We equip joinery workshops, and we build and service the machines that we lease to them. Our customers need a CNC machining centre that mortises, routs and drills wooden door and window parts. Today a fitter cuts lock cases, hinge seats and dowel holes on three machines and measures each piece again at every one.

One person loads from the front. The piece is clamped once, and its edge and face are then finished without anyone touching it. Frame rails also need dowel holes in their ends. A stop or a failed supply must not release the work or let anything fall. This is a middle-priced machine. It stands with its back to a wall in a dusty, unheated shop and runs one shift a day. Our own control cabinet stands beside it and isn't part of this job.

| Item | Target or limit |
|---|---|
| Volume | 40 a year |
| Work length; thickness | up to 3,000 mm; 40 to 70 mm |
| Door leaf | up to 900 mm wide, 80 kg |
| Rail for end boring | up to 100 mm wide |
| Pocket in an edge | at least 80 mm deep |
| Cuts in the face | up to 200 mm from the worked edge |
| Cutting direction | 5° above level to straight down |
| Change of tool or direction | 3 s at most |
| Traverse | 60 m/min lengthwise, 12 m/min otherwise |
| Repeatability at the cutter | ±0.2 mm |
| Height of work surface | 900 to 1,150 mm |
| Floor, with guards | 7,500 x 4,000 mm |
| Mass without cabinet | 2,200 kg |
| Cutters (given) | 16 mm shanks, 10 mm dowel drills, 18,000 rpm |
| Supplies (given) | 400 V three-phase, air at 6 bar, 200 mm dust duct |
| Electrical safety | IEC 60204-1 |

# The design

**The door lies still and the head travels**

If a 3 m piece moves past a fixed head, it sweeps 6 m. Tools spread over 0.4 m make that 6.4 m, and half a metre of safe clearance at each end makes 7.4 m before the guards have feet. That fills the floor limit. A gantry needs a second rail in front, where the operator stands and the door overhangs.

So the work rests on a narrow table and the head runs behind it, on the rear face of a 4,480 mm bed. The stroke is 3,400 mm. With the tools spread along the head, the three main ones share x = -1,955 to 1,260, which is 3,215 mm.

**A column that rises, with tools on both sides**

The order is carriage, column, ram. A fixed column would have to stand beside the ram and take the place of one tool group. I let the column itself rise on the carriage, and the ram slides across its top. One tool group then hangs on the left of the ram and one on the right. The price is that the column's own weight must be lifted too.

The stroke is 410 mm vertically, so level tools work from the table surface upward. Across the bed it is 600 mm. At the bottom, the column clears the bed's rear feet by about 24 mm.

I estimate the travelling mass at 510 kg, centred 0.45 m behind the bed rails. The rails are 340 mm apart, so the overturning load is 510 x 9.81 x 0.45 / 0.34 = 6.6 kN per rail, or 3.3 kN per block. Size 25 blocks are rated at about 20 kN, which suits this axis; the loads on the other two must still be worked out. The rear feet stand about 0.5 m behind the rails, just beyond the head's centre of mass.

**Four tools waiting, not one changer**

A magazine at the end of the bed can be 3 m away, which is 3 s of travel at 60 m/min before any change begins. Instead, four spindles stay ready: three 3.3 kW routers and a 0.75 kW drill. Each rides on a short slide, and a 25 mm air cylinder pushes the chosen one 150 mm forward, past its neighbours. At 300 mm/s that takes 0.5 s.

Two routers and the drill share a tilting saddle. The third router sits on a swing arm with two positions, level and straight down. It is the only tool that reaches the end-boring table, so a drill goes in its collet for that work. Swapping it by hand would break the 3 s limit, so the drill must stay there and the saddle's routers do all the routing, with one cutter fewer waiting. The model still has a 16 mm collet and cutter there, to be changed for 10 mm ones.

**Turning the tools down**

The saddle tilts from -7° to 90°. A motor on the pivot would need a large reducer, so a ball-screw push rod works a long lever instead. The 4 N m servo on a 5 mm lead gives 2π x 4 x 0.9 / 0.005 = 4.5 kN. The lever arm is 262 mm with the tools level, which gives 1,185 N m. The saddle, taken as 90 kg at 0.25 m, needs 221 N m. With the tools upright the arm falls to 127 mm, but the weight then stands nearly over the pivot.

The swing arm needs only its two end positions, so an air cylinder and crank do. They give about 79 N m. Lifting some 19 kg at 0.3 m takes 56 N m.

**Moving half a tonne at 70 m/min**

A ball screw over 3.5 m with a 40 mm lead would turn at 1,500 rpm, and a 40 mm screw whips well below 1,000. A rack has no such limit. A 74 mm pinion behind a 10:1 gearbox, with the motor at 3,000 rpm, runs at 300 x π x 0.074 = 70 m/min.

The motor's rated 5.5 N m gives 5.5 x 10 x 0.9 / 0.037 = 1.34 kN, and twice that at peak. That is about 5 m/s² before rotor inertia. A runaway carries about 345 J (½ x 510 x 1.16²) into an end buffer rated for 800 J.

The short axes use 25 mm ball screws. The cross axis has the same motor as the bed axis; the vertical and tilt axes each have a weaker one with a brake.

**Carrying the head's weight**

The lifted part is about 365 kg, or 3.6 kN. Two 50 mm air cylinders carry 2 x π/4 x 50² x 0.6 = 2.4 kN of it. The screw drive gives 4.5 kN, so it can still lift the head without air. The brake must then hold 3,600 x 0.005 / 2π = 2.9 N m.

**Holding doors and frames**

Stops, clamps and support arms sit on aluminium saddles that slide along a guide bar on each side of the table and lock with a lever. A clamp pulls down with 686 N. With friction of 0.3 on both faces, that holds 410 N. A router at its rated 1.75 N m pushes sideways with 1.75 / 0.008 = 220 N.

Plywood tops take stray cuts, and their screw heads lie 11 mm below the surface. Two arms with laminate strips carry the front of a door, each with a heel against the beam below.

**Built from plate and bar**

Forty machines a year don't repay casting patterns. The bed, carriage, column, ram and saddle are mainly mild steel, cut by laser, folded where that saves a seam, and welded. The bed's box has 10 mm walls and is made in two 2,230 mm halves.

Welding distorts, so the guides of the three long axes never sit on raw plate. On the bed, rail and rack seats are 25 mm bars, milled by 3 mm after welding, which also leaves a shoulder to locate each rail. The bed's seats are cut in one clamping. The tool slides' rails do lie on plate as cut, so their alignment must be checked.

Pivot shafts are turned from 42CrMo4 and bearing housings from C45 or S355. The swing arm is aluminium, since in steel it would be 4 kg heavier and cost its cylinder another 9 N m. Covers are 2 mm folded sheet.

**Chips, cables and stops**

All three routers have hoods. Their three 100 mm hoses have 75% of the area of the 200 mm duct, so the duct doesn't throttle them. The drill has no hood yet, and needs one that fits the 65 mm between its neighbours'.

Cables and air run through a chain behind the bed, a free loop to the column, and further chains to the ram, saddle and slides. Both ends of every chain are screwed down.

Light curtains under the side wings watch the loading side, but from too near. In the 1 s that a spindle takes to stop, a person covers 1.6 m (ISO 13855), while the outermost beam is about 0.9 m from a cutter at full reach. Beams set far enough out would break the floor limit, so the front needs a gate that stays locked until the spindles stand still. It must be added before release. A stop brakes the drives before power is cut. Check valves lock the tool slides and the swing arm.

**Putting it together and reaching it later**

The bed is levelled and gets its rails and rack. Carriage and column are joined on the bench, then bolted to the bed's blocks. The ram is lowered on with its screw drive and pivots in place, and screwed down from below, through a window in the column's back. Saddle, swing arm, spindles, table and guards follow. Belt motors slide 10 mm toward their screws, so a belt changes without removing the motor.

**Check against the brief**

- Work length 3,000 mm: met. All three saddle tools cover 3,215 mm.
- Thickness 40 to 70 mm: met. The clamp pads travel from 1 to 81 mm above the table.
- Door of 900 mm and 80 kg: to be tested. If the arm tips carry the overhang, each takes about 200 N at 0.49 m. The guide bar bears on a strip only 20 mm high, so on its own one M8 screw would see 98 N m / 0.01 m = 9.8 kN in 8 mm of thread. A door set down on the tips first would double this to 19.6 kN, close to what an M8 screw can bear, and could fall. So each arm has a heel, whose set screw bears on the beam 127 mm below the saddle's grip on the bar. The pull on the bar is then 98 / 0.127 = 770 N, which puts 770 x 27 / 10 = 2.1 kN on the M8 screw, or 4.2 kN as the door is set down. The set screw must be turned up to the beam each time an arm is moved, or the bar takes the load first.
- Rail 100 mm wide: met for width, with 124 mm beside the fence. An end stop sets the rail's place lengthwise, with its end 110 mm behind the end table. With the end flush, the ram's nose would meet the last clamp before the drill reached the wood. At the stop, a 120 mm drill goes 60 mm deep, and the head keeps about 10 mm from the clamps. The stop rises only 8 mm above the table, and in a 40 mm rail the drill passes 7 mm above the stop. The rear clamp's air tubes rise beside the fence's line, out of the rail's way. The drill pushes the rail away from the stop, so only the two end clamps hold it, with 2 x 295 x 0.6 = 354 N at the same friction. The rod of the right side stop crosses the end table and must be slid inward first.
- Edge pocket 80 mm: met, with 98 mm of flute, as long as no clamp stands in front of the ram's nose.
- Face cuts 200 mm in: met, with 266 mm from the rear stops. Near the right end the inner saddle router must do them, because the swing unit would otherwise meet the end table's clamps. So once the column's middle is right of x = 1,640, the control keeps the swing arm level, its slide back except for end boring, and the ram's nose no more than 20 mm past the worked edge. The inner router needs the column only as far as x = 1,615.
- Direction: met by the saddle, from 7° above level to straight down.
- Change within 3 s: to be tested. Over its full range the tilt's rod moves 385 mm, which takes 1.5 s at 250 mm/s, and two slide strokes take 1 s. That leaves 0.5 s for acceleration, valves and backing the head clear of the work. If that isn't enough, a 10 mm lead halves the tilt's time and still gives 590 N m.
- Traverse: met, at 70 and 15 m/min.
- Repeatability: to be tested. The saddle hangs from one side on bearings 36 mm apart, and the extended ram stands on blocks 175 mm apart. Air also holds each tool slide forward with only 295 N against a hard plunge. The bending must be worked out, and the slides given larger cylinders if plunging needs more. Steel 3 m long also grows 0.2 mm in 6 °C; the control must correct for it, but the model has no sensor yet.
- Work surface: met, at 1,025 mm.
- Floor: met, at 6,570 x 3,560 mm.
- Mass: met by estimate, at about 1,900 kg; to be weighed.
- Cutters and supplies: met. At 5 bar the swing arm's torque falls to 66 N m, which is a thin margin.
- Stops and IEC 60204-1: missed for a broken belt and for the light curtains' distance, and otherwise to be tested with the cabinet, which holds the clamps' valves. The vertical and tilt brakes act through belts. If the vertical belt breaks, the air cylinders carry only two thirds of the weight and the head sinks. If the tilt belt breaks, no brake holds the saddle. No machine may go out until each of the two screws has a brake of its own that acts when its belt breaks. The vertical one must hold at least 2.9 N m, and the tilt's 221 / 0.262 x 0.005 / 2π = 0.7 N m. Still to be worked out are what senses the break, how each brake is mounted on its screw, and room for the tilt's, as only 15 mm lie between its belt cover and the cross axis's drive plate. The model lacks both brakes.
- Dusty, unheated shop, one shift a day: not shown. Guide blocks and the screws' thrust bearings are sealed, but the bed's rails and rack lie open, so their life in wood dust must be worked out.
- Middle price: not costed; to be priced before release.

design.py (build123d, millimetres) builds the pieces and their assembly, and ends with product, the parts list, where each made piece names the folder of its shop programs. Its other words: bodies: what moves as one, the first standing still; joins: how the copies of a body hold; joints: a tree, each at 0 in the pose drawn; stops: copies that meet at the end of a range; loops: pins that close a linkage; couples: gears, screws, belts and cables; cables: drawn only; order: each copy with the way it comes from, and how far; show: about six seconds of the product at work; stands: false if it is held, hung or bolted down; mounted: what a wall, door or bench holds; carries: the load of its use; yearly: how many are made in a year; spec: the ratings, loads, sizes and flows of such a product; drives: what moves each axis; tools: tool points with their payload. Part 1 of 7:

FILE: design.py
"""The chain of links: bed, X carriage, Z column, Y ram, then the tilting saddle with three feed slides on the
left and the swing arm with one on the right. The control cabinet stands by itself and is left out.
Each piece is drawn about the origin of its link; flat pieces lie on XY, in two of that link's coordinates."""

import math
from collections import defaultdict
from contextlib import contextmanager
from functools import cache

from build123d import *


def grid(across, along, centre=(0, 0)):
    """The four corners of a rectangle."""
    return [(centre[0] + i * across / 2, centre[1] + j * along / 2) for i in (-1, 1) for j in (-1, 1)]


def ring(diameter, count, first=0, centre=(0, 0)):
    """Points evenly spaced on a bolt circle."""
    angles = [math.radians(first + k * 360 / count) for k in range(count)]
    return [(centre[0] + diameter / 2 * math.cos(a), centre[1] + diameter / 2 * math.sin(a)) for a in angles]


def row(first, pitch, count):
    return [first + k * pitch for k in range(count)]


def about(centres, pattern):
    """A pattern repeated about each centre."""
    return [(a + i, b + j) for a, b in centres for i, j in pattern]


# ---------------------------------------------------------------- Axes and links
HEAD_X = -445                                    # the middle of the column along the bed
X_RANGE, Z_RANGE, Y_RANGE = (-1155, 2245), (-330, 80), (-600, 0)
TILT_RANGE, SWING_RANGE = (-7, 90), (0, 90)
FEED_STROKE, CLAMP_RANGE = 150, (-24, 56)
OVERRUN, SWITCH_LEAD = 8, 2                                          # past each end of its range, a slide meets its buffer and trips its switch
CARRIAGE_AT = (HEAD_X, 100, 290)                                     # on the front face of the carriage plate
COLUMN_AT = (HEAD_X, 250, 1259)                  # face and top of the column
RAM_AT = (HEAD_X, 385, 1355)                     # on the tilt axis

# ---------------------------------------------------------------- Standard faces
CLEAR = {3: 3.4, 4: 4.5, 5: 5.5, 6: 6.6, 8: 9, 10: 11, 12: 13.5}     # ISO 273, medium
LEAD_IN, PILOT_PLAY, RUN_PLAY, CARTRIDGE_PLAY, BEARING_PRESS, PLUG_PRESS = 0.5, 0.03, 0.05, 0.1, 0.01, 0.09
RAIL_PITCH = 60
GUIDE_25 = dict(width=23, height=22, screw=6, sunk=(11, 9), block=(48, 84, 40), holes=grid(35, 35), thread=8)   # ISO 12090, size 25
GUIDE_20 = dict(width=20, height=17.5, screw=5, sunk=(9.5, 8.5), block=(44, 78, 30), holes=grid(32, 36), thread=6)   # size 20
SEAT_DEPTH, RAIL_SEAT_DEPTH = 2, 3                                   # seats for blocks and rails, milled after welding; each leaves a shoulder
MOTOR_SIDE, MOTOR_PILOT, MOTOR_HOLES = 100, 95, ring(115, 4, 45)     # IEC 60072 flange F115
MOTOR_SEAT, MOTOR_WINDOW = (MOTOR_PILOT + 1, 4), 50                  # the recess for a motor's pilot, and the way for its shaft
BELT_TRAVEL = (-10, 3)                                               # a motor slides toward its screw to take the belt, and away to tension it
MOTOR_SHAFT, MOTOR_SHAFT_LENGTH, MOTOR_FLANGE = 19, 50, 12
MOTOR_LENGTH, BRAKED_MOTOR_LENGTH = 190, 230
GEARBOX_PILOT, GEARBOX_HOLES, GEARBOX_LENGTH, GEARBOX_SHAFT, GEARBOX_RATIO = 80, ring(100, 4, 45), 140, 22, 10
MESH_PLAY = 1.5                                                      # the gearbox shifts so far on its screws to set the pinion's mesh
SCREW_D, SCREW_JOURNAL, SCREW_END = 25, 17, 14
SCREW_KEY, SCREW_KEY_LENGTH, SCREW_KEY_SUNK = 5, 20, 3               # DIN 6885 A
END_WASHER, BUMP_RING = (32, 5), 10                                  # they keep a nut on the free end of its screw
NUT_BODY, NUT_FLANGE, NUT_LENGTH = 40, 10, 51                        # DIN 69051 form B
NUT_HOLES = [p for k, p in enumerate(ring(51, 8)) if k % 4]
BELT_PITCH, BELT_WIDTH, PULLEY_WIDTH, SMALL_PULLEY, LARGE_PULLEY = 5, 15, 25, 30, 60   # HTD 5M
SWITCH_THREAD, SWITCH_PITCH = 12, 1
WASHERS = {8: (8.4, 16, 1.6), 10: (10.5, 20, 2)}                     # ISO 7089: bore, outside, thickness
CYLINDER_NOSE, NOSE_PITCH, CYLINDER_ROD, ROD_PITCH = 22, 1.5, 10, 1.25     # ISO 6432, bore 25

# The fixed end of each ball screw, measured outward from the inner face of its drive plate
DRIVE_PLATE, PULLEY_AT = 20, 25
THRUST_BEARING, THRUST_WIDTH, THRUST_LIP = 40, 24, 34
HOUSING_D, HOUSING_LENGTH, HOUSING_PILOT, HOUSING_PILOT_DEPTH = 74, 27, 48, 3
HOUSING_HOLES = ring(60, 4, 45)
HOUSING_GAP = 0.5                                                    # a housing stands off its plate, so that its screws clamp the outer rings
THRUST_SEAT = HOUSING_PILOT_DEPTH - THRUST_WIDTH

# The pivot cartridge of the tilt and swing axes, measured outward from the ram's side
PIVOT_BEARING, PIVOT_BORE, PIVOT_BEARING_WIDTH = 68, 40, 19          # ISO 355: 32008
CARTRIDGE_D, CARTRIDGE_DEPTH, CARTRIDGE_FLANGE_D, CARTRIDGE_FLANGE = 80, 52, 108, 10
CARTRIDGE_HOLES, SEAL_WIDTH, SEAL_BORE = ring(94, 6), 7, 50
OUTER_BEARING_AT = CARTRIDGE_FLANGE - SEAL_WIDTH - PIVOT_BEARING_WIDTH
PIVOT_FLANGE_D, PIVOT_FACE, PIVOT_HOLES, PIVOT_PILOT, PIVOT_PILOT_LENGTH = 76, 27, ring(60, 6, 30), 30, 4
PIVOT_THREAD_END, PIVOT_END, CRANK_SEAT = -62, -91.5, 30             # the shaft ends short of the crank's face, so the washer clamps it
KEY_WIDTH, KEY_HEIGHT, KEY_LENGTH, KEY_SUNK = 8, 7, 28, 4            # DIN 6885 A

# ---------------------------------------------------------------- Bed
BED_HALF, BED_WALL, BED_BEND, PLATE_BEND = 2230, 10, 16, 10
BED_FRONT, BED_REAR, BED_BOTTOM, BED_TOP = -160, 40, 170, 765
BED_RIBS, SKIN_RIBS = row(-1925, 550, 8), [-1650, -550, 550, 1650]
SKIN, SKIN_TOP = 3, 773
UPPER_SKIN_LINE = [(-247, 771.5), (-276, 771.5), (-291, 590), (-276.6, 576.5)]
LOWER_SKIN_LINE = [(-276.6, 473.5), (-291, 460), (-196, 171.5), (BED_FRONT, 171.5)]
BAND_Y, BAND_Z = -272.5, (468, 582)
SKIN_RIB_OUTLINE = [(BED_FRONT, 720), (-260, 720), (BAND_Y, 566), (BAND_Y, 484), (-190, 200), (BED_FRONT, 200)]
END_PLATE, END_CAP_WIDTH = 10, 50
MAGNET_BAR, MAGNET_BAR_X, MAGNET_BAR_DROP = (400, 66, 12), -1780, 47
MAGNET, MAGNETS = (20, 5), [(-150, 0), (150, 0)]
END_PLATE_OUTLINE = [(-277, SKIN_TOP), (-293, 590), (-293, 460), (-197, BED_BOTTOM), (BED_REAR, BED_BOTTOM), (BED_REAR, SKIN_TOP)]
CONNECTOR_AT, CONNECTOR_HOLES, EARTH_AT = (-40, 270), [(0, -70), (0, 70)], (5, 480)
FEET, FOOT_BAR, FOOT_Z, FOOT_Y, FOOT_CHEEK = [-2150, 0, 2150], (100, 20), 55, (-250, 620), 10
FOOT_OUTLINE = [(FOOT_Y[0], FOOT_Z), (FOOT_Y[0], 95), (-196, BED_BOTTOM), (60, BED_BOTTOM), (200, 120), (FOOT_Y[1], 85), (FOOT_Y[1], FOOT_Z)]
LEVELLING_Y, LEVELLING_THREAD = (-205, 570), 20
SEAT_BAR = 25                                                        # the welded bed is stress-relieved; its rail and rack seats are then milled in one clamping
SEAT = SEAT_BAR - RAIL_SEAT_DEPTH
X_RAIL_Z, X_RAIL_FROM, X_RAIL_HOLES = (360, 700), -1930, 68
RAIL_END = 20                                                        # from a rail's end to its first hole
RAIL_SEAT_WIDTH, RAIL_SEAT_LENGTH = 50, X_RAIL_HOLES * RAIL_PITCH / 2
RACK_FROM, RACK_LENGTH, RACK_PITCH, RACK_SIDE, RACK_Z = -1975, 3750, 125, 24, 577     # module 2; RACK_Z is its pitch line
RACK_HOLE_Z, RACK_BACK, RACK_SEAT_WIDTH, PINION_D = 12, 22, 30, 74
BUMPER_Z, BUMPER_Y, BUMPER_D, BUMPER_LENGTH = 440, 95, 80, 80        # the X buffers
BUFFER_BLOCK, BUFFER_GUSSET, STRIKER = (100, 20), (45, 12), 12
BUFFER_LENGTH, X_CAM = 25, (80, 25, 30)                              # the Y and Z buffers; a cam's length, width and height
TRAY_FROM, TRAY_LENGTH, TRAY_Y, TRAY_WIDTH = -300, 1100, 935, 180
TRAY_ANCHORS = [(x, 0) for x in (355, 1050)]

# ---------------------------------------------------------------- Beam and table
BEAM_X, BEAM_Y, BEAM_SECTION, BEAM_WALL = (-2020, 1700), -85, (80, 140), 5
BEAM_PADS, PAD, PAD_SIZE, PAD_HOLES = row(-1880, 860, 5), 12, (200, 130), [(x, 42) for x in (-70, 0, 70)]
BEAM_Z, PAD_Y = BED_TOP + 2 * PAD, BEAM_Y + (PAD_SIZE[1] - BEAM_SECTION[0]) / 2 + 6
TABLE_X, TABLE_SECTION, TABLE_WALL = (-1930, 1870), (150, 60), 8
TABLE_Z = BEAM_Z + BEAM_SECTION[1]
TABLE_TOP, TABLE_Y, CAP = TABLE_Z + TABLE_SECTION[1], -TABLE_SECTION[0] / 2, 3
TABLE_LENGTH = TABLE_X[1] - TABLE_X[0]
BOARD, BOARD_WIDTH, BOARD_SINK = 36, 200, 21
LONG_BOARD, SHORT_BOARD = 1572.5, 580            # the long run is two boards end to end
LONG_BOARDS_AT, SHORT_BOARD_AT = (0, LONG_BOARD), TABLE_LENGTH - SHORT_BOARD
LONG_BOARD_HOLES, SHORT_BOARD_HOLES = row(66, 480, 4), row(50, 480, 2)
BOARD_HOLE_Y = -TABLE_Y
BAR_Z, BAR_SECTION, BAR_STRIP, BAR_HOLES = 951, (12, 40), (6, 20), row(100, 200, 19)
SADDLE_LENGTH, SADDLE_WALL, SADDLE_HALF, SADDLE_HOLES, SADDLE_PLAY = 80, 33, 34, grid(58, 36), 0.4
LEVER_Y, SADDLE_Y = SADDLE_WALL + BAR_SECTION[0] / 2, SADDLE_WALL + BAR_SECTION[0] + BAR_STRIP[0]
ARMS_AT, ARM_SECTION, ARM_LENGTH, ARM_WALL, ARM_PLATE, ARM_TOP = (-980, 278), (80, 60), 456, 4, 8, 36
ARM_HEEL, HEEL_DEPTH, HEEL_LUG, HEEL_Z = 15, 32, 12, -110
HEEL_REACH = SADDLE_Y + TABLE_SECTION[0] + BEAM_Y - BEAM_SECTION[0] / 2     # from a saddle's outer face to the beam's
STRIP, STRIP_Z, STRIP_HOLES = 10, (0, 74), [(-50, 18), (-235, 18), (-420, 18)]
CLAMPS_AT, PUSHERS_AT = (-1040, 1150, 1420, 1660), (1420, 1660)
REAR_STOPS_AT, SIDE_STOPS_AT = (-1620, 800), (-1890, 1830)           # the rear stops are slid by hand to where no cut runs
CLAMP_BLOCK, CLAMP_ROD_Y, CLAMP_GUIDE_X, CLAMP_GUIDE_D = (144, 55, 50), 27, 55, 16
CLAMP_CYLINDER_HOLES, CLAMP_CYLINDER_LENGTH = grid(38, 38), 125      # ISO 21287, bore 40
JAW_Z, JAW, JAW_SIZE, GUIDE_ROD_LENGTH = 117, 10, (200, 80), 205
CLAMP_PAD, CLAMP_PAD_SIZE, CLAMP_PAD_Y, CLAMP_PAD_HOLES = 18, (230, 54), -16, [(-70, -16), (70, -16)]
STOP_PLATE, STOP_ROD_Z, STOP_ROD_Y, STOP_ROD_D, STOP_ROD_LENGTH, STOP_BAR = 12, 114, 90, 14, 510, 30
STOP_ROD_OUT, STOP_BAR_NOSE, KNOB_STUD = 380, 22, 10
PUSHER_PLATE, PUSHER_Z, PUSHER_PAD = 15, 104, (40, 25)
END_TABLE_X, END_TABLE_Y, END_TABLE_SECTION, END_TABLE_SHEET = 2030, (-930, 20), (220, 50), 5
END_POST, END_POST_Y, END_FOOT, END_FOOT_HOLES = 40, -60, 10, [(-45, 0), (45, 0)]
END_LEG, END_LEG_Y, END_LEG_Z, LEG_PLUG, LEG_THREAD, LEG_GUSSET = 35, -880, 100, 12, 12, (30, 150, 4)
END_CLAMPS_Y, END_CLAMP_Z, END_GALLOWS, END_FENCE, END_CLAMP_OFF = (-110, -340), 210, 8, (20, 40), 28
END_STOP_X, END_STOP_Y, END_STOP, END_STOP_LIP = -10, (-30, 130), 15, 8     # a rail's end lies so far back that the ram stays clear of the table's clamps
WORK_Z = TABLE_TOP + BOARD

# ---------------------------------------------------------------- Wings, fences and pedal
WING, WING_FLANGE, WING_RELIEF, WING_X = 4, 60, 150, BED_HALF + END_PLATE
WING_TOP, WING_BOTTOM = ((-285, 765), (-1500, 868)), ((-1420, 830), (-295, 368))      # the two bend lines
WING_ROOT = [(-270, 376), (-70, 440), (-70, 757), (-275, 757)]
WING_HOLES = grid(130, 220, (-165, 600))
DOUBLER, DOUBLER_OUTLINE = 10, [(-80, 465), (-80, 745), (-390, 745), (-390, 675), (-260, 660), (-260, 550), (-390, 535), (-390, 465)]
CURTAIN_SIDE, CURTAIN_LENGTH, CURTAIN_FROM, CURTAIN_HOLES = 34, 1100, 75, (200, 900)
SHELF_AT, SHELF_ACROSS, SHELF_DEPTH, SHELF_FROM, STOP_BOX_X = 1190, 85, 80, -85, 115      # the boxes lie across the wings' tips
BUTTON_HOLES, STOP_BOX_HOLES = [(-15, 0), (55, 0)], [(-20, 0), (20, 0)]
BOX_LEADS = [(20, 0), (STOP_BOX_X, 0)]                               # each box's lead comes up through the shelf
REGULATOR_AT, REGULATOR_HOLES, PENDANT_AT, PENDANT_LEAN, PENDANT_HOLES = (-385, 590), [(-45, 0), (45, 0)], (-600, 635), 25, [(0, -45), (0, 45)]
FENCE_X, FENCE_FRONT, FENCE_WIDTH, FENCE_POSTS_Y = 2385, -565, 830, (665, 2015)     # the inner post; the side runs back from the outer one
POST, FENCE_RAIL, FENCE_WALL, FENCE_SHEET, WIRE, MESH = 30, 20, 2, 1.5, 3, 50
POST_Z, POST_TOP = 120, 2160
FRONT_RAILS_Z, SHORT_RAILS_Z, LONG_RAILS_Z = (150, 2140), (150, 880, 1430, 2140), (150, 1170, 2140)
FRONT_SHEET_Z, SIDE_SHEET_Z, FLAP_WIDTH = (820, 1480), (890, 1420), 880
SIDE_OPENING, WORK_OPENING = 510, 800                                # left and right; long work on the rear stops passes through the right one
FRONT_SHEET_HOLES, POST_HOLES_Z = [(s * x, 1160) for s in (-1, 1) for x in (170, 320, 400)], (1080, 1160, 1240, 1390, 1430, 1975, 2055, 2115)
FENCE_LEG, FENCE_LEG_WALL, FENCE_LEG_TOP, FENCE_FOOT, FENCE_ANCHORS = (50, 30), 3, 390, (70, 130, 10), [(0, 45), (0, 90)]
FENCE_BLOCK, STUB_Z = (140, 240, 70), 15
PEDAL_AT, PEDAL_PLATE, PEDAL_HOLES = (-675, -390), 6, [(0, -60), (0, 20)]
POLE_AT, POLE_D, POLE_WALL, POLE_TOP = (-85, 60), 20, 2, 775

# ---------------------------------------------------------------- X carriage, behind the bed
CARRIAGE_PLATE, CARRIAGE_HALF, CARRIAGE_TOP = 20, 265, 460
X_BLOCKS = [(x, z - CARRIAGE_AT[2]) for z in X_RAIL_Z for x in (-200, 200)]
PINION_AT = (-200, RACK_Z - PINION_D / 2 - CARRIAGE_AT[2])
CARRIAGE_FIXINGS = grid(280, 170, (0, 205))                          # the plate is bolted down by these for milling
X_SWITCH_AT, Z_SWITCH_Y, Z_SHELF = (200, 355), 200, -50
PINION_GUARD_LINE, PINION_GUARD_DEPTH, PINION_GUARD_Z = [(-266, 282), (-266, 204), (-153, 204), (-153, 282)], 55, (228, 268)
SHELF_OUTLINE = [(-150, 0), (285, 0), (285, 155), (130, 155), (130, 120), (60, 120), (60, 140), (-60, 140), (-60, 120), (-150, 120)]
Z_SCREW_AT, Z_MOTOR_AT, Z_SCREW_LENGTH, Z_LEAD = (0, 90), (215, 90), 524, 5
Z_RAIL_X, Z_BLOCKS_Z, BLOCK_PLATE, BLOCK_PLATE_Y, BLOCK_PLATE_SINK, BLOCK_PLATE_END = 95, (332, 542), 20, 112, 5, 39
SHELF_TOP, WEB_Y, WEB_TOP = Z_SHELF + DRIVE_PLATE, BLOCK_PLATE_Y - BLOCK_PLATE, Z_BLOCKS_Z[1] + BLOCK_PLATE_END
WEB, WEB_X, WEB_OUTLINE = 12, 52, [(20, SHELF_TOP), (WEB_Y, SHELF_TOP), (WEB_Y, WEB_TOP), (60, WEB_TOP), (20, CARRIAGE_TOP)]
OUTER_WEB, OUTER_WEB_X, OUTER_WEB_BOTTOM, OUTER_WEB_Y = 10, 148, 310, WEB_Y + BLOCK_PLATE / 2     # outside the balance cylinders, above the gearbox
OUTER_WEB_OUTLINE = [(CARRIAGE_PLATE, OUTER_WEB_BOTTOM), (OUTER_WEB_Y, OUTER_WEB_BOTTOM), (OUTER_WEB_Y, WEB_TOP), *WEB_OUTLINE[-2:]]
BALANCE_AT, BALANCE_HOLES, BALANCE_LENGTH, BALANCE_ROD = (112, 54), grid(46.5, 46.5), 586, 20     # ISO 15552, bore 50
CHAIN_PLATE_Z, CHAIN_PLATE, CHAIN_PLATE_AT, CHAIN_PLATE_SIZE = 567, 8, (130, 835), (140, 170)
CHAIN_ARM_X, CHAIN_ARM = OUTER_WEB_X + OUTER_WEB, 12
CHAIN_ARM_OUTLINE = [(20, 330), (20, CARRIAGE_TOP), (200, CHAIN_PLATE_Z), (920, CHAIN_PLATE_Z), (920, CHAIN_PLATE_Z - 42), (300, 490), (225, 237), (175, 237), (150, 330)]
X_CHAIN_HOLES, CHAIN_SLOT = [(-40, -45), (-40, 45)], ((-12, 24), (-68, 68))
COVER, COVER_BEND = 2, 2                                             # the sheet of all small covers
Z_COVER_X, Z_COVER_LINE, Z_COVER_HOLES = (-45, 265), [(-1, 18), (-1, -41), (125, -41), (125, -10)], [(0, 10), (220, 10)]

# ---------------------------------------------------------------- Z column
COLUMN_HALF, COLUMN_DEPTH, COLUMN_BOTTOM, COLUMN_FACE, COLUMN_WALL, COLUMN_TOP = 115, 300, -789, 20, 8, 25
COLUMN_TOP_HALF, COLUMN_TOP_Y = 120, (-15, 397)
COLUMN_WINDOW = ((-95, 25), (-270, -60))
COLUMN_PORT_AT, COLUMN_PORT, COLUMN_PLUG = (47, -215), 40, (54, 3)
FACE_FIXINGS, TOP_FIXINGS = [(0, -720), (0, -200)], [(0, 40), (0, 280)]     # each plate is bolted down by these for milling
Z_RAIL_FROM, Z_RAIL_HOLES = -787, 13
Z_SCREW_Y = CARRIAGE_AT[1] + Z_SCREW_AT[1] - COLUMN_AT[1]
NUT_BRACKET, NUT_BRACKET_NOSE, Z_NUT_Z, Z_BRACKET_HOLES = 40, 35, -583, grid(62, 22)
NUT_GROOVE = NUT_BRACKET + 0.4                                       # takes a bracket of bar as rolled, which bears on one of its shoulders
SCREW_COVER_Z, SCREW_COVER_HOLES = (-561, -123), grid(116, 190, (0, -245))
SCREW_COVER_HALF, SCREW_COVER_DEPTH, SCREW_COVER_BRIM = 47, 104, 68
BALANCE_ARM_OUTLINE = [(88, -120), (145, -120), (145, 115), (COLUMN_TOP_HALF, 115), (COLUMN_TOP_HALF, -20), (88, -20)]
BALANCE_ARM_HOLES = [(y, -COLUMN_TOP / 2) for y in (30, 90)]
Y_RAIL_X, Y_BLOCKS_Y, Y_NUT_Y, Y_SWITCH_AT = 80, (90, 265), 355, (51, 335)
Y_NUT_HOLES = [(-15, 0), (15, 0)]
Y_BRACKET_X, Y_BRACKET = 41, 5
Y_BRACKET_OUTLINE = [(300, -46), (524, -46), (533, -119), (867, -241), (867, -295), (487, -304), (300, -304)]
Y_CHAIN_X, Y_SHELF, Y_SHELF_Z = -165, 8, -355
Y_SHELF_OUTLINE = [(-107, COLUMN_DEPTH), (0, COLUMN_DEPTH), (-90, 660), (-240, 660), (-240, 440), (-107, 440)]
Y_CHAIN_HOLES = [(-45, 480), (45, 480)]

# ---------------------------------------------------------------- Y ram
RAM_HALF, RAM_WALL, RAM_FLOOR, RAM_TOP, RAM_NOSE, RAM_REAR = 112, 15, -56, 93, -123, 895
RAM_BROW, RAM_CHIN, RAM_ROOF = -60, 33, 6                            # the nose slopes from its brow down to its chin
FLOOR_BAR, Y_RAIL_FROM, Y_RAIL_HOLES = (34, 20), -117, 16
Y_RAIL_Z = RAM_FLOOR - SEAT_DEPTH
FLOOR_BAR_Z = Y_RAIL_Z - RAIL_SEAT_DEPTH
Y_CAM, Y_STOP, Y_BUFFERS_Z = (30, 25, 15), (40, 20, 45), (-74, -108)
REAR_TAB, Y_CHAIN_LUG, Y_CHAIN_LUG_Z = (-10, -130), (60, 40, 4), -82
NOSE_HOLES = [(-75, -32), (75, -32)]
Y_SCREW_AT, Y_MOTOR_AT, Y_SCREW_LENGTH, Y_LEAD = (-35, 0), (55, 232), 840, 10
REAR_PLATE_TOP, REAR_PLATE_HOLES = 295, (-30, 70)
BELT_COVER_DEPTH, Y_COVER_HOLES = 38, (20, 165)
SUPPORT, FLOATING_WIDTH, JOURNAL_END = 20, 12, 4
CIRCLIP, CIRCLIP_GROOVE = 1, 16.2                                    # DIN 471, 17
SWING_Y, CRANK, CRANK_RADIUS, CRANK_LEAN = -30, 30, 60, 45
SWING_CYLINDER_AT, SWING_PIN, SWING_LUG_X, SWING_LUG = (371, 15), 16, -3, 15
SWING_STOP_D, ECCENTRIC, SWING_ARM_HALF, SWING_ARM_HUB = 24, 1, 36, 52
SWING_STOPS = [(190, -SWING_ARM_HALF - SWING_STOP_D / 2), (SWING_Y - SWING_ARM_HUB - SWING_STOP_D / 2, 42)]
SWING_STOP_SCREWS = [(SWING_STOPS[0][0] + ECCENTRIC, SWING_STOPS[0][1]), (SWING_STOPS[1][0], SWING_STOPS[1][1] + ECCENTRIC)]
SWING_ARM, SWING_ARM_LENGTH, SWING_UNIT_Y = 15, 560, 150
MAST, MAST_Y, MAST_NECK_Y, MAST_SHOULDER, MAST_TOP, MAST_REACH = 8, (465, 765), 665, 350, 545, 80
MANIFOLD_AT, MANIFOLD_WAY, DUCT_SHEET, DRUM_BOTTOM, PORT_REACH = (-186, 665, 595), (2, 0, 3), 1.5, -90, 125
MANIFOLD_FOOT, MANIFOLD_HOLES, GUSSET, GUSSET_Y = 6, [(-45, 722), (-45, 748)], 8, 696
JUNCTION_AT, JUNCTION_SIZE, JUNCTION_HOLES = (580, 258), (240, 175, 105), grid(190, 130)
LID_HOLES, PCB_SIZE, PCB_Z, PCB, SIDE_TERMINALS_Y = grid(222, 157), (200, 120), 12, 1.6, 26
PCB_HOLES = grid(188, 108) + [(-68, 54), (18, 54), (94, 0), (0, -54)]     # four more than the corners, beside the terminals
VALVES_AT, VALVE_HOLES, ROOF_PORT_AT, ROOF_PORT = (55, 570), [(0, -90), (0, 90)], (50, 430), 30

# ---------------------------------------------------------------- Tilt drive, saddle and guard
TILT_PIN_AT, TRUNNION_AT = (70, 262), (-142, 565, 262)
STAND, STAND_X, STAND_Y, CHEEK, TRUNNION_BLOCK = 12, (-290, -81), (475, 645), 10, (100, 72, 25)
LEFT_CHEEK_OUTLINE = [(495, 105), (635, 105), (590, 285), (540, 285)]
RIGHT_CHEEK_OUTLINE = [(475, 105), (635, 105), (600, 285), (595, 405), (396, 405), (396, 200)]
TILT_CHAIN_HOLES = [(-270, 622), (-235, 622)]
TILT_CAM, TILT_CAM_RADII, TILT_SWITCH_ANGLE, TILT_SWITCH_LEAD = 15, (62, 88), 116, 1
TILT_SWITCH_AT = ring(sum(TILT_CAM_RADII), 1, TILT_SWITCH_ANGLE)[0]
TILT_PLATE_Y, TILT_PLATE_SIZE, TILT_MOTOR_Z, TILT_LEAD, TILT_COVER_HOLES = 255, (112, -45, 158), 100, 5, (-20, 48)
TILT_HOUSING_LENGTH, TILT_SCREW_LENGTH = 45, 536
TILT_TUBE, TILT_TUBE_FRONT, BUSH_LENGTH, BUSH_COLLAR = (60, 4), -375, 40, 5
PUSH_ROD, PUSH_ROD_Y, ROD_NUT_THREAD, ROD_NUT_NOSE, ROD_LOCK = (45, 6), (-440, 100), 35, 19, 10
EYE, EYE_HEIGHT, EYE_NOSE = 44, 56, 30
TILT_PIN, TILT_PIN_HEAD, EYE_BUSH, PIN_PRESS = 30, (36, 3), (34, 40), 0.03
LEVER, LEVER_X, LEVER_HUB, LEVER_TIP = 20, -185, 50, 32
HUB_X, HUB_CHEEK, HUB_RADIUS, HUB_WRAP = (-290, LEVER_X), 15, 70, 3
UNIT_BASE, UNITS_X, UNIT_Y = -90, (-540, -447, -355), 115            # the rails lie 90 under the tool axes
TRAY, SADDLE_LEFT, SADDLE_FRONT, SADDLE_REAR, HUB_REAR = 12, -672, -30, 520, 140
TRAY_OUTLINE = [(LEVER_X, -HUB_RADIUS), (LEVER_X, HUB_REAR), (-300, HUB_REAR), (-300, SADDLE_REAR), (-600, SADDLE_REAR), (SADDLE_LEFT, 300),
                (SADDLE_LEFT, SADDLE_FRONT), (HUB_X[0], SADDLE_FRONT), (HUB_X[0], -HUB_RADIUS)]
FRONT_BAR_Z, RIB, RIB_DEPTH, CROSS_RIB_Y, LONG_RIBS_X = (-131, -76), 12, 30, 100, (-596, -316)
FRONT_BAR_HOLES = (30, 115)                                          # from its left end
GUARD_AT, GUARD_BRACKET, GUARD_BRACKETS_X, GUARD_ARM = (-130, 100), 12, (-621, -222), 8
GUARD_X, GUARD_SHEET, GUARD_LINE = (-703, -167), 3, [(-199, 292), (-233, 228), (-105, 175)]
GUARD_SLOTS = row(-660, 75, 7)
BOW, BOW_X, BOW_WIDTH, BOW_CENTRE, BOW_FRONT, BOW_REAR = 10, -200, 26, (135, 182), (-157, 267), (439, 70)

# ---------------------------------------------------------------- Tool units, about the tool axis at the motor's face
UNIT_RAIL_FROM, UNIT_RAIL_HOLES, UNIT_BLOCKS_Y = -100, 7, (90, 240)
SLIDE, SLIDE_WIDTH, SLIDE_LENGTH, SLIDE_TOP, SLIDE_SINK = 12, 56, 372, -48, 5.5
SPINDLE_HOLES, HOOD_HOLES = grid(40, 145, (0, 92.5)), grid(66, 66)
FEED_Z, FEED_LUG, FEED_BRACKET, FEED_BRACKET_Y, FEED_BRACKET_TOP, FEED_BRACKET_HALF = -30, 12, 15, 400, 12, 20
FEED_BRACKET_HOLES = [(x, FEED_BRACKET_Y - FEED_BRACKET / 2) for x in (-11, 11)]
ROUTER_BODY, ROUTER_NOSE, ROUTER_BIT = (86, 96, 300), (70, 45), (16, 190)
DRILL_BODY, DRILL_NOSE, DRILL_BIT = (56, 76, 220), (46, 35), (10, 150)
HOOD_HALF, HOOD_Z, HOOD_DEPTH, HOOD_WALL, HOOD_NECK = 60, (-58, 86), 65, 2, 35
HOOD_PORT, HOOD_PORT_WAY, BRUSH_LENGTH, BRUSH_HOLES = (0, 35, 165), (0, 4, 3), 55, [(-55, 0), (-55, 60)]
HOOD_LIP_HOLES = [(x, 9) for x in row(-38, 38, 3)]
HOLDER, HOLDER_LENGTH, HOLDER_HOLES, HOLDER_CHAIN_HOLES = 10, 330, [(-9, 0), (9, 0)], [(0, 265), (0, 280)]
HOLDER_SIDE_Z = -58                                                  # the swing unit's holder lies on its bracket's side
CHAIN_POST, TILT_POST, TILT_POST_X = (10, 25), (10, 50), -310        # they carry the chains' moving ends

# ---------------------------------------------------------------- Dust hoses and energy chains
HOSE_WALL, HOSE_RIB, HOSE_GRIP, CLIP_WIDTH = 1, 5, 30, 12
MAIN_HOSE, BRANCH_HOSE, UNIT_HOSE = 200, 160, 100                     # bores
CUT_LENGTHS = {"saddle": 400, "swing": 1400, "rear": 2700}           # stretched; the hoses push together to a third, and the axes need 330, 1,150 and 2,300
MANIFOLD_PORTS = {"Right": (UNIT_HOSE, 48), "Spare": (BRANCH_HOSE, 135), "Rear": (BRANCH_HOSE, 270)}     # bore, degrees round the drum from its seam
MAIN_HOSE_LINE = [(47, 680, 933), (125, 730, 1123), (157, 795, 1343), (153, 865, 1600)]
SPARE_HOSE_LINE = [(-36, 425, 512)]
REAR_HOSE_LINE = [(-170, 990, 550), (-100, 1130, 460), (-150, 1270, 425), (-320, 1290, 435), (-435, 1170, 465), (-447, 1040, 470), (-447, 930, 468)]
RIGHT_HOSE_LINE = [(-272, 475, 672), (-215, 395, 650), (-152, 330, 592), (-123, 290, 490), (-90, 270, 364), (10, 260, 248), (75, 255, 221), (130, 252, 214)]
LEFT_HOOD_LINE, RIGHT_HOOD_LINE = [(0, 166, 263), (0, 192, 276)], [(-22, 108, 212), (-55, 127, 217), (-84, 132, 215)]
BRANCH_Y, BRANCH_Z, BRANCH_WAY, BRANCH_LENGTH, BRANCH_HOSE_LINE = 470, 358, (0, 2, 1), 150, [(650, 432), (790, 458)]
STAY, STAY_X, STAY_HALF, STAY_HOLES = 12, -494, 18, [(455, 222), (455, 244)]
X_CHAIN, Y_CHAIN, TILT_CHAIN, UNIT_CHAIN = (150, 54, 90), (140, 50, 62), (75, 50, 56), (26, 22, 26)     # width, height, pitch
X_CHAIN_LINE = [(-45, 32), (45, 32), (140, 18), (300, -20), (590, -98), (900, -208), (1215, -320)]
LYING_CHAIN_X, LYING_LINKS, LYING_BEND = 100, 10, 230                # links in the tray, and the radius in which it rises
Y_CHAIN_LINE = [(470, -328), (660, -328), (960, -322), (1080, -275), (1133, -160), (1135, -90), (1135, -35)]
TILT_CHAIN_LINE = [(565, 135), (555, 220), (470, 385), (330, 552), (220, 615), (115, 635), (10, 590), (-18, 505), (10, 415), (85, 325), (222, 210), (320, 145)]
UNIT_CHAIN_LINE = [(262, 14), (350, 14), (405, 28), (428, 75), (400, 125), (340, 135), (150, 115), (20, 96), (-38, 96)]

# ---------------------------------------------------------------- Materials and finishes
S235, S355, C45, DC01, ALUMINIUM = "mild steel S235", "structural steel S355", "steel C45", "steel DC01", "aluminium 6061-T6"
GREY, WHITE, MID_GREY, DARK_GREY, BLUE, BLACK = "#c4c6c3 paint", "#e4e4e0 paint", "#8d8c88 paint", "#55524e paint", "#0b4a82 paint", "#1c1c1c paint"
BLACKENED, BRIGHT, HOSE_TAN, CHAIN_BLACK = "blackened steel", "steel", "#d2ab74 plastic", "#161616 plastic"
UP, DOWN, LEFT, RIGHT, FRONT, REAR = (0, 0, 1), (0, 0, -1), (-1, 0, 0), (1, 0, 0), (0, -1, 0), (0, 1, 0)
CUT = Mode.SUBTRACT
PIECES = {}


def made(name, material, finish, **words):
    """Lists the piece that the function below it draws, as made in the shop."""
    PIECES[name] = {"folder": name.lower().replace(" ", "_"), "material": material, "finish": finish, **words}
    return cache


def bought(name, catalogue, material, finish, grams, threads=()):
    """Lists the piece that the function below it draws, as bought."""
    PIECES[name] = {"bought": catalogue, "material": material, "finish": finish, "grams": grams, "threads": list(threads)}
    return cache


def thread(d, pitch, start, end, male=False):
    return {"male": male, "d": d, "pitch": pitch, "from": list(start), "to": list(end)}


def tapped(plane, points, d, depth):
    """The coarse threads of a bought part, going in from a plane."""
    pitch = {3: 0.5, 4: 0.7, 5: 0.8, 6: 1, 8: 1.25}[d]
    return [thread(d, pitch, plane.from_local_coords((a, b, 0)), plane.from_local_coords((a, b, -depth))) for a, b in points]


# ================================================================ Features
def level(z, down=False):
    """The plane (x, y) at a height; seen from below, its y is turned round."""
    return Plane((0, 0, z), x_dir=RIGHT, z_dir=DOWN if down else UP)


def side(x, left=False):
    """The plane (y, z) that looks to the right; seen from the left, its z is turned round."""
    return Plane((x, 0, 0), x_dir=REAR, z_dir=LEFT if left else RIGHT)


def front(y, rear=False):
    """The plane (x, z) that looks to the front; seen from the rear, its z is turned round."""
    return Plane((0, y, 0), x_dir=RIGHT, z_dir=REAR if rear else FRONT)


def turned_over(points):
    return [(a, -b) for a, b in points]


def outline(points, radius=0):
    """Sketch: a polygon, with rounded corners."""
    Polygon(*points, align=None)
    if radius:
        fillet(vertices(), radius)


def span(x, y, radius=0, mode=Mode.ADD):
    """Sketch: a rectangle between limits."""
    with Locations((sum(x) / 2, sum(y) / 2)):
        size = abs(x[1] - x[0]), abs(y[1] - y[0])
        RectangleRounded(*size, radius, mode=mode) if radius else Rectangle(*size, mode=mode)


def discs(points, d, mode=Mode.ADD):
    with Locations(*points):
        Circle(d / 2, mode=mode)


def pierce(points, d):
    """Sketch: round holes."""
    discs(points, d, CUT)


def hull(a, ra, b, rb):
    """Sketch: two discs and the straight flanks between them."""
    way, lean = math.atan2(b[1] - a[1], b[0] - a[0]), math.acos((ra - rb) / math.dist(a, b))
    corners = [(p[0] + r * math.cos(way + s * lean), p[1] + r * math.sin(way + s * lean)) for p, r, s in ((a, ra, 1), (a, ra, -1), (b, rb, -1), (b, rb, 1))]
    with BuildLine(mode=Mode.PRIVATE) as rim:
        ThreePointArc(corners[0], (a[0] - ra * math.cos(way), a[1] - ra * math.sin(way)), corners[1])
        Line(corners[1], corners[2])
        ThreePointArc(corners[2], (b[0] + rb * math.cos(way), b[1] + rb * math.sin(way)), corners[3])
        Line(corners[3], corners[0])
    add(Face(rim.wire()))


def hollow_section(width, height, wall):
    """Sketch: a cold-formed hollow section."""
    RectangleRounded(width, height, 2 * wall)
    RectangleRounded(width - 2 * wall, height - 2 * wall, wall, mode=CUT)


def bent_strip(line, thickness, radius):
    """Sketch: the section of a folded sheet about its middle line, with the inner radius at each bend."""
    points = [Vector(p) for p in line]
    ways = [(b - a).normalized() for a, b in zip(points, points[1:])]
    lefts = [Vector(-w.Y, w.X) * thickness / 2 for w in ways]
    mitres = [lefts[0], *((a + b) / (1 + u.dot(v)) for a, b, u, v in zip(lefts, lefts[1:], ways, ways[1:])), lefts[-1]]
    outline([*(p + m for p, m in zip(points, mitres)), *(p - m for p, m in zip(points[::-1], mitres[::-1]))])
    for point, mitre, u, v in zip(points[1:], mitres[1:], ways, ways[1:]):
        inward = mitre if u.cross(v).Z > 0 else -mitre
        fillet(vertices().sort_by_distance(point + inward)[0], radius)
        fillet(vertices().sort_by_distance(point - inward)[0], radius + thickness)


def flange(a, b, height, thickness, radius):
    """Part: folds a flange up on the edge a to b of a sheet on XY, which lies to the left of that edge."""
    way = Vector(b) - Vector(a)
    out, bend = way.normalized().cross(Vector(UP)), radius + thickness
    with BuildSketch(Plane(Vector(a), x_dir=out, z_dir=-way), mode=Mode.PRIVATE) as section:
        discs([(0, bend)], 2 * bend)
        pierce([(0, bend)], 2 * radius)
        span((0, bend), (0, bend), mode=Mode.INTERSECT)
        span((radius, bend), (bend, height))
    extrude(section.sketch, amount=way.length, dir=way.normalized())


def slab(x, y, z, mode=Mode.ADD):
    """Part: a box between limits."""
    with Locations((sum(x) / 2, sum(y) / 2, sum(z) / 2)):
        Box(abs(x[1] - x[0]), abs(y[1] - y[0]), abs(z[1] - z[0]), mode=mode)


def rounds(plane, points, d, reach, mode=Mode.ADD):
    """Part: cylinders square to a plane, between two heights above it."""
    with Locations(*[plane.location * Pos(a, b, sum(reach) / 2) for a, b in points]):
        Cylinder(d / 2, abs(reach[1] - reach[0]), mode=mode)


def shaft(d, reach, mode=Mode.ADD):
    """Part: a cylinder on the z axis."""
    rounds(Plane.XY, [(0, 0)], d, reach, mode)


def holes(plane, points, d, depth):
    """Part: holes that go in from a plane."""
    rounds(plane, points, d, (-depth, 0), CUT)


def bevel_mouths(plane, points, d, mouth):
    """Part: 90 degree cones at the mouths of holes."""
    with Locations(*[plane.location * Pos(a, b) for a, b in points]):
        Cone(d / 2, mouth / 2, (mouth - d) / 2, align=(Align.CENTER, Align.CENTER, Align.MAX), mode=CUT)


def countersunk(plane, points, screw, depth):
    """Part: clearance holes for ISO 10642 screws."""
    holes(plane, points, CLEAR[screw], depth)
    bevel_mouths(plane, points, CLEAR[screw], 2.24 * screw)


def seat(plane, point, d, depth):
    """Part: a bored seat with its lead-in."""
    holes(plane, [point], d, depth)
    bevel_mouths(plane, [point], d, d + 2 * LEAD_IN)


def turn(profile):
    """Part: revolves (diameter, z) corners about z; a third number chamfers that corner."""
    with BuildSketch(Plane.XZ, mode=Mode.PRIVATE) as section:
        outline([(corner[0] / 2, corner[1]) for corner in profile])
        for d, z, size in (corner for corner in profile if len(corner) == 3):
            chamfer(vertices().sort_by_distance((d / 2, z))[0], size)
    revolve(section.sketch, Axis.Z)


def milled(seats, top, depth):
    """Part: shallow seats in a face at that height, each between (x, y) limits."""
    for x, y in seats:
        slab(x, y, (top - depth, top), CUT)


def motor_slots(motor_at, way):
    """The slots in which a motor slides that way: the two end centres of each, its width and its depth."""
    kinds = [(motor_at, *MOTOR_SEAT), (motor_at, MOTOR_WINDOW, DRIVE_PLATE), *((p, CLEAR[8], DRIVE_PLATE) for p in about([motor_at], MOTOR_HOLES))]
    return [(*(Vector(at) + Vector(way) * shift for shift in BELT_TRAVEL), width, depth) for at, width, depth in kinds]


def drive_seats(screw_at, motor_at, way):
    """Part: the seat of a bearing housing on the inner face of a drive plate, which is its top, and the slots in which the motor slides that way."""
    inner = level(DRIVE_PLATE)
    holes(inner, [screw_at], THRUST_LIP, DRIVE_PLATE)
    seat(inner, screw_at, HOUSING_PILOT, HOUSING_PILOT_DEPTH)
    countersunk(level(0, down=True), turned_over(about([screw_at], HOUSING_HOLES)), 6, DRIVE_PLATE)
    for a, b, width, depth in motor_slots(motor_at, way):
        with BuildSketch(inner, mode=Mode.PRIVATE) as slot:
            SlotCenterPoint((a + b) / 2, b, width)
        extrude(slot.sketch, amount=depth, dir=DOWN, mode=CUT)


def rail_holes(start, count):
    return row(start + RAIL_END, RAIL_PITCH, count)


# ================================================================ Bed: one weldment
@made("Bed shell", S235, GREY)
def make_bed_shell():
    """Top, rear and bottom of one half of the main box."""
    lip, half = BED_FRONT + BED_WALL, BED_WALL / 2
    with BuildPart() as part:
        with BuildSketch(Plane.YZ):
            bent_strip([(lip, BED_TOP - half), (BED_REAR - half, BED_TOP - half), (BED_REAR - half, BED_BOTTOM + half), (lip, BED_BOTTOM + half)], BED_WALL, BED_BEND)
        extrude(amount=BED_HALF)
    return part.part


@made("Bed web", S235, GREY)
def make_bed_web():
    with BuildPart() as part:
        with BuildSketch():
            span((0, BED_HALF), (BED_BOTTOM, BED_TOP))
        extrude(amount=BED_WALL)
    return part.part


@made("Bed rib", S235, GREY)
def make_bed_rib():
    y, z = (BED_FRONT + BED_WALL, BED_REAR - BED_WALL), (BED_BOTTOM + BED_WALL, BED_TOP - BED_WALL)
    with BuildPart() as part:
        with BuildSketch():
            span(y, z)
            chamfer(vertices(), 20)
            pierce([(sum(y) / 2, sum(z) / 2 + k * 140) for k in (-1, 1)], 90)  # lightening holes
        extrude(amount=BED_WALL)
    return part.part


@made("Skin rib", S235, GREY)
def make_skin_rib():
    with BuildPart() as part:
        with BuildSketch():
            outline(SKIN_RIB_OUTLINE)
        extrude(amount=BED_WALL)
    return part.part


def skin(line):
    """One half of the faceted front, above or below its recessed band."""
    with BuildPart() as part:
        with BuildSketch(Plane.YZ):
            bent_strip(line, SKIN, SKIN)
        extrude(amount=BED_HALF)
    return part.part


@made("Upper skin", S235, GREY)
def make_upper_skin():
    return skin(UPPER_SKIN_LINE)


@made("Lower skin", S235, GREY)
def make_lower_skin():
    return skin(LOWER_SKIN_LINE)


@made("Skin band", S235, GREY)
def make_skin_band():
    with BuildPart() as part:
        with BuildSketch():
            span((0, BED_HALF), BAND_Z)
        extrude(amount=SKIN)
    return part.part


@made("Bed end", S235, GREY)
def make_bed_end():
    with BuildPart() as part:
        with BuildSketch():
            outline(END_PLATE_OUTLINE)
            pierce(WING_HOLES, 10)
            pierce(about([CONNECTOR_AT], CONNECTOR_HOLES), 6)
            pierce([EARTH_AT], 8)
        extrude(amount=END_PLATE)
    return part.part


@made("Bed cap", S235, GREY)
def make_bed_cap():
    """Closes the top of the trough at each end."""
    with BuildPart() as part:
        with BuildSketch():
            span((0, END_CAP_WIDTH), (UPPER_SKIN_LINE[0][0], BED_REAR - BED_WALL - BED_BEND))
        extrude(amount=SKIN_TOP - BED_TOP)
    return part.part


@made("Foot bar", S235, GREY)
def make_foot_bar():
    with BuildPart() as part:
        with BuildSketch():
            span((-FOOT_BAR[0] / 2, FOOT_BAR[0] / 2), FOOT_Y)
            pierce([(0, y) for y in LEVELLING_Y], LEVELLING_THREAD)
        extrude(amount=FOOT_BAR[1])
    return part.part


@made("Foot cheek", S235, GREY)
def make_foot_cheek():
    with BuildPart() as part:
        with BuildSketch():
            outline(FOOT_OUTLINE)
        extrude(amount=FOOT_CHEEK)
    return part.part


RAIL_SEATS = [((0, RAIL_SEAT_LENGTH), (-RAIL_SEAT_WIDTH / 2, GUIDE_25["width"] / 2))]
RACK_SEATS = [((0, RACK_LENGTH / 2), (RACK_HOLE_Z - RACK_BACK, RACK_HOLE_Z))]


@made("Rail seat", S235, GREY)
def make_rail_seat():
    """The rail lies on its shoulder."""
    with BuildPart() as part:
        with BuildSketch():
            span((0, RAIL_SEAT_LENGTH), (-RAIL_SEAT_WIDTH / 2, RAIL_SEAT_WIDTH / 2))
            pierce([(x, 0) for x in row(RAIL_PITCH / 2, RAIL_PITCH, X_RAIL_HOLES // 2)], 6)
        extrude(amount=SEAT_BAR)
        milled(RAIL_SEATS, SEAT_BAR, RAIL_SEAT_DEPTH)
    return part.part


@made("Rack seat", S235, GREY)
def make_rack_seat():
    """The rack's back bears on its shoulder."""
    with BuildPart() as part:
        with BuildSketch():
            span((0, RACK_LENGTH / 2), (RACK_HOLE_Z - RACK_SEAT_WIDTH, RACK_HOLE_Z))
            pierce([(x, 0) for x in row(RACK_PITCH / 2, RACK_PITCH, RACK_LENGTH // RACK_PITCH // 2)], 6)
        extrude(amount=SEAT_BAR)
        milled(RACK_SEATS, SEAT_BAR, RAIL_SEAT_DEPTH)
    return part.part


@made("Buffer block", S235, GREY)
def make_buffer_block():
    size, thickness = BUFFER_BLOCK
    with BuildPart() as part:
        with BuildSketch():
            span((BED_REAR - BUMPER_Y, BED_REAR - BUMPER_Y + size), (-size / 2, size / 2))
            pierce([(0, 0)], 12)
        extrude(amount=thickness)
    return part.part


@made("Buffer gusset", S235, GREY)
def make_buffer_gusset():
    foot, thickness = BUFFER_GUSSET
    with BuildPart() as part:
        with BuildSketch():
            outline([(0, 0), (foot, 0), (foot, 12), (12, BUFFER_BLOCK[0]), (0, BUFFER_BLOCK[0])])
        extrude(amount=thickness)
    return part.part


@made("X cam", S235, GREY)
def make_x_cam():
    """The X switch is over it for the whole stroke of the buffer."""
    return flat_bar(*X_CAM)


def pad(hole):
    with BuildPart() as part:
        with BuildSketch():
            RectangleRounded(*PAD_SIZE, 8)
            pierce(PAD_HOLES, hole)
        extrude(amount=PAD)
    return part.part


@made("Beam pad", S235, GREY)
def make_beam_pad():
    return pad(10)


@made("Chain tray", DC01, GREY)
def make_chain_tray():
    """The X chain lies in it, on the floor behind the bed"""
    half = (TRAY_WIDTH - COVER) / 2
    with BuildPart() as part:
        with BuildSketch(Plane.YZ):
            bent_strip([(-half, 60), (-half, COVER / 2), (half, COVER / 2), (half, 60)], COVER, COVER_BEND)
        extrude(amount=TRAY_LENGTH)
        holes(level(COVER), TRAY_ANCHORS, CLEAR[8], COVER)
    return part.part


# ================================================================ Beam and table
@made("Beam foot", S235, BLUE)
def make_beam_foot():
    return pad(CLEAR[10])


@made("Beam", S235, BLUE)
def make_beam():
    with BuildPart() as part:
        with BuildSketch(Plane.YZ):
            hollow_section(*BEAM_SECTION, BEAM_WALL)
        extrude(amount=BEAM_X[1] - BEAM_X[0])
    return part.part


def tube_cap(section, wall):
    with BuildPart() as part:
        with BuildSketch():
            RectangleRounded(*section, 2 * wall)
            pierce([(0, wall + 6 - section[1] / 2)], 7)  # vent and drain
        extrude(amount=CAP)
    return part.part


@made("Beam cap", S235, BLUE)
def make_beam_cap():
    return tube_cap(BEAM_SECTION, BEAM_WALL)


@made("Table cap", S235, WHITE)
def make_table_cap():
    return tube_cap(TABLE_SECTION, TABLE_WALL)


BOARD_SCREWS = [x + at for at in LONG_BOARDS_AT for x in LONG_BOARD_HOLES] + [x + SHORT_BOARD_AT for x in SHORT_BOARD_HOLES]

@made("Table tube", S235, WHITE)
def make_table_tube():
    width, height = TABLE_SECTION
    bar = [(x, BAR_Z - TABLE_Z - height / 2) for x in BAR_HOLES]
    with BuildPart() as part:
        with BuildSketch(Plane.YZ):
            hollow_section(width, height, TABLE_WALL)
        extrude(amount=TABLE_LENGTH)
        holes(front(-width / 2), bar, 8, TABLE_WALL + 1)
        holes(front(width / 2, rear=True), turned_over(bar), 8, TABLE_WALL + 1)
        holes(level(height / 2), [(x, 0) for x in BOARD_SCREWS], 8, TABLE_WALL + 1)
    return part.part


@made("Guide bar", S235, "#4a4846 paint")
def make_guide_bar():
    thickness, height = BAR_SECTION
    with BuildPart() as part:
        with BuildSketch():
            span((0, TABLE_LENGTH), (-height / 2, height / 2))
        extrude(amount=thickness)
        countersunk(level(thickness), [(x, 0) for x in BAR_HOLES], 8, thickness)
    return part.part


@made("Bar strip", S235, WHITE)
def make_bar_strip():
    """Holds the guide bar off the table, so that the saddles hook behind it."""
    thickness, height = BAR_STRIP
    with BuildPart() as part:
        with BuildSketch():
            span((0, TABLE_LENGTH), (-height / 2, height / 2))
            pierce([(x, 0) for x in BAR_HOLES], CLEAR[8])
        extrude(amount=thickness)
    return part.part


def board(length, screws):
    """A sacrificial top; its screws lie deep, out of the cutters' way."""
    points = [(x, BOARD_HOLE_Y) for x in screws]
    with BuildPart() as part:
        with BuildSketch():
            span((0, length), (0, BOARD_WIDTH))
            pierce(points, CLEAR[8])
        extrude(amount=BOARD)
        holes(level(BOARD), points, 18, BOARD_SINK)
    return part.part


@made("Long board", "plywood", "maple")
def make_long_board():
    return board(LONG_BOARD, LONG_BOARD_HOLES)


@made("Short board", "plywood", "maple")
def make_short_board():
    return board(SHORT_BOARD, SHORT_BOARD_HOLES)


# ================================================================ Workholding, about the middle of a saddle's outer face; -y is away from the table
@made("Bar saddle", ALUMINIUM, "#2a2a2c paint")
def make_bar_saddle():
    """Hooks round a guide bar; the lever from below locks it anywhere along the table.

    It lies on the bar's back above and on its face below, as every load turns it, so that its play lets nothing sag."""
    thickness, height = BAR_SECTION
    back = SADDLE_WALL + thickness
    with BuildPart() as part:
        with BuildSketch(Plane.YZ):
            span((0, back + 5), (-SADDLE_HALF, SADDLE_HALF), 2)
            span((SADDLE_WALL - SADDLE_PLAY, back), (0, height / 2), mode=CUT)
            span((SADDLE_WALL, back + SADDLE_PLAY), (-height / 2 - SADDLE_PLAY, 0), mode=CUT)
            span((back, back + 6), (-14, 14), mode=CUT)
        extrude(amount=SADDLE_LENGTH / 2, both=True)
        holes(front(0), SADDLE_HOLES, 6, 22)
        holes(level(-SADDLE_HALF, down=True), [(0, -LEVER_Y)], 8, SADDLE_HALF - height / 2)
    return part.part


@made("Arm plate", S235, WHITE)
def make_arm_plate():
    with BuildPart() as part:
        with BuildSketch():
            span((-ARM_SECTION[0] / 2, ARM_SECTION[0] / 2), (-SADDLE_HALF, ARM_TOP), 3)
            pierce(SADDLE_HOLES, CLEAR[6])
        extrude(amount=ARM_PLATE)
    return part.part


@made("Support arm", S235, WHITE)
def make_support_arm():
    x, top, bottom = (ARM_SECTION[0] - ARM_WALL) / 2, ARM_TOP - ARM_WALL / 2, ARM_TOP - ARM_SECTION[1]
    with BuildPart() as part:
        with BuildSketch(front(-ARM_PLATE)):
            bent_strip([(-x, bottom), (-x, top), (x, top), (x, bottom)], ARM_WALL, ARM_WALL)
        extrude(amount=ARM_LENGTH)
        holes(side(ARM_SECTION[0] / 2), STRIP_HOLES, CLEAR[6], ARM_WALL)
    return part.part


@made("Arm heel", S235, WHITE)
def make_arm_heel():
    """Its set screw bears on the beam; a key reaches it through the upright."""
    face, end, floor, top = -ARM_PLATE, HEEL_REACH - 4, HEEL_Z - 15, ARM_TOP - ARM_WALL
    with BuildPart() as part:
        with BuildSketch():
            outline([(face - HEEL_DEPTH, top), (face, top), (face, floor), (end - HEEL_LUG, floor), (end - HEEL_LUG, HEEL_Z + 12),
                     (end, HEEL_Z + 12), (end, floor - 20), (face - HEEL_DEPTH, floor - 20)])
        extrude(amount=ARM_HEEL)
        holes(side(end), [(HEEL_Z, ARM_HEEL / 2)], 8, HEEL_LUG)
        holes(side(face), [(HEEL_Z, ARM_HEEL / 2)], CLEAR[8], HEEL_DEPTH)
    return part.part


@made("Wear strip", "phenolic laminate", "#3a1a12 plastic")
def make_wear_strip():
    """Its top edge is level with the table."""
    with BuildPart() as part:
        with BuildSketch():
            span((-ARM_PLATE - ARM_LENGTH, SADDLE_WALL - 5), STRIP_Z)
            fillet(vertices().group_by(Axis.X)[0].sort_by(Axis.Y)[-1], 22)
        extrude(amount=STRIP)
        countersunk(level(STRIP), STRIP_HOLES, 6, STRIP)
    return part.part


CLAMP_GUIDES = [(x, -CLAMP_ROD_Y) for x in (-CLAMP_GUIDE_X, CLAMP_GUIDE_X)]
CLAMP_PISTON = (0, -CLAMP_ROD_Y)


@made("Clamp block", ALUMINIUM, "#2a2a2c paint")
def make_clamp_block():
    width, depth, height = CLAMP_BLOCK
    top = level(height / 2)
    with BuildPart() as part:
        slab((-width / 2, width / 2), (-depth, 0), (-height / 2, height / 2))
        for guide in CLAMP_GUIDES:
            seat(top, guide, CLAMP_GUIDE_D, height)
        holes(top, [CLAMP_PISTON], 14, height)
        holes(top, about([CLAMP_PISTON], CLAMP_CYLINDER_HOLES), CLEAR[6], height)
        holes(front(-depth), SADDLE_HOLES, CLEAR[6], depth)
    return part.part


@made("Clamp rod", "stainless steel 303", "stainless steel")
def make_clamp_rod():
    d = CLAMP_GUIDE_D - RUN_PLAY
    with BuildPart() as part:
        turn([(0, 0), (d, 0, LEAD_IN), (d, -GUIDE_ROD_LENGTH, 1), (0, -GUIDE_ROD_LENGTH)])
        holes(level(0), [(0, 0)], 8, 20)
    return part.part


@made("Clamp jaw", S235, "zinc steel")
def make_clamp_jaw():
    length, depth = JAW_SIZE
    with BuildPart() as part:
        with BuildSketch():
            span((-length / 2, length / 2), (-CLAMP_ROD_Y - 22, depth - CLAMP_ROD_Y - 22), 6)
            pierce(turned_over(CLAMP_PAD_HOLES), CLEAR[4])
        extrude(amount=JAW)
        countersunk(level(JAW), [*CLAMP_GUIDES, CLAMP_PISTON], 8, JAW)
        bevel_mouths(level(JAW), turned_over(CLAMP_PAD_HOLES), CLEAR[4], 8.2)
    return part.part
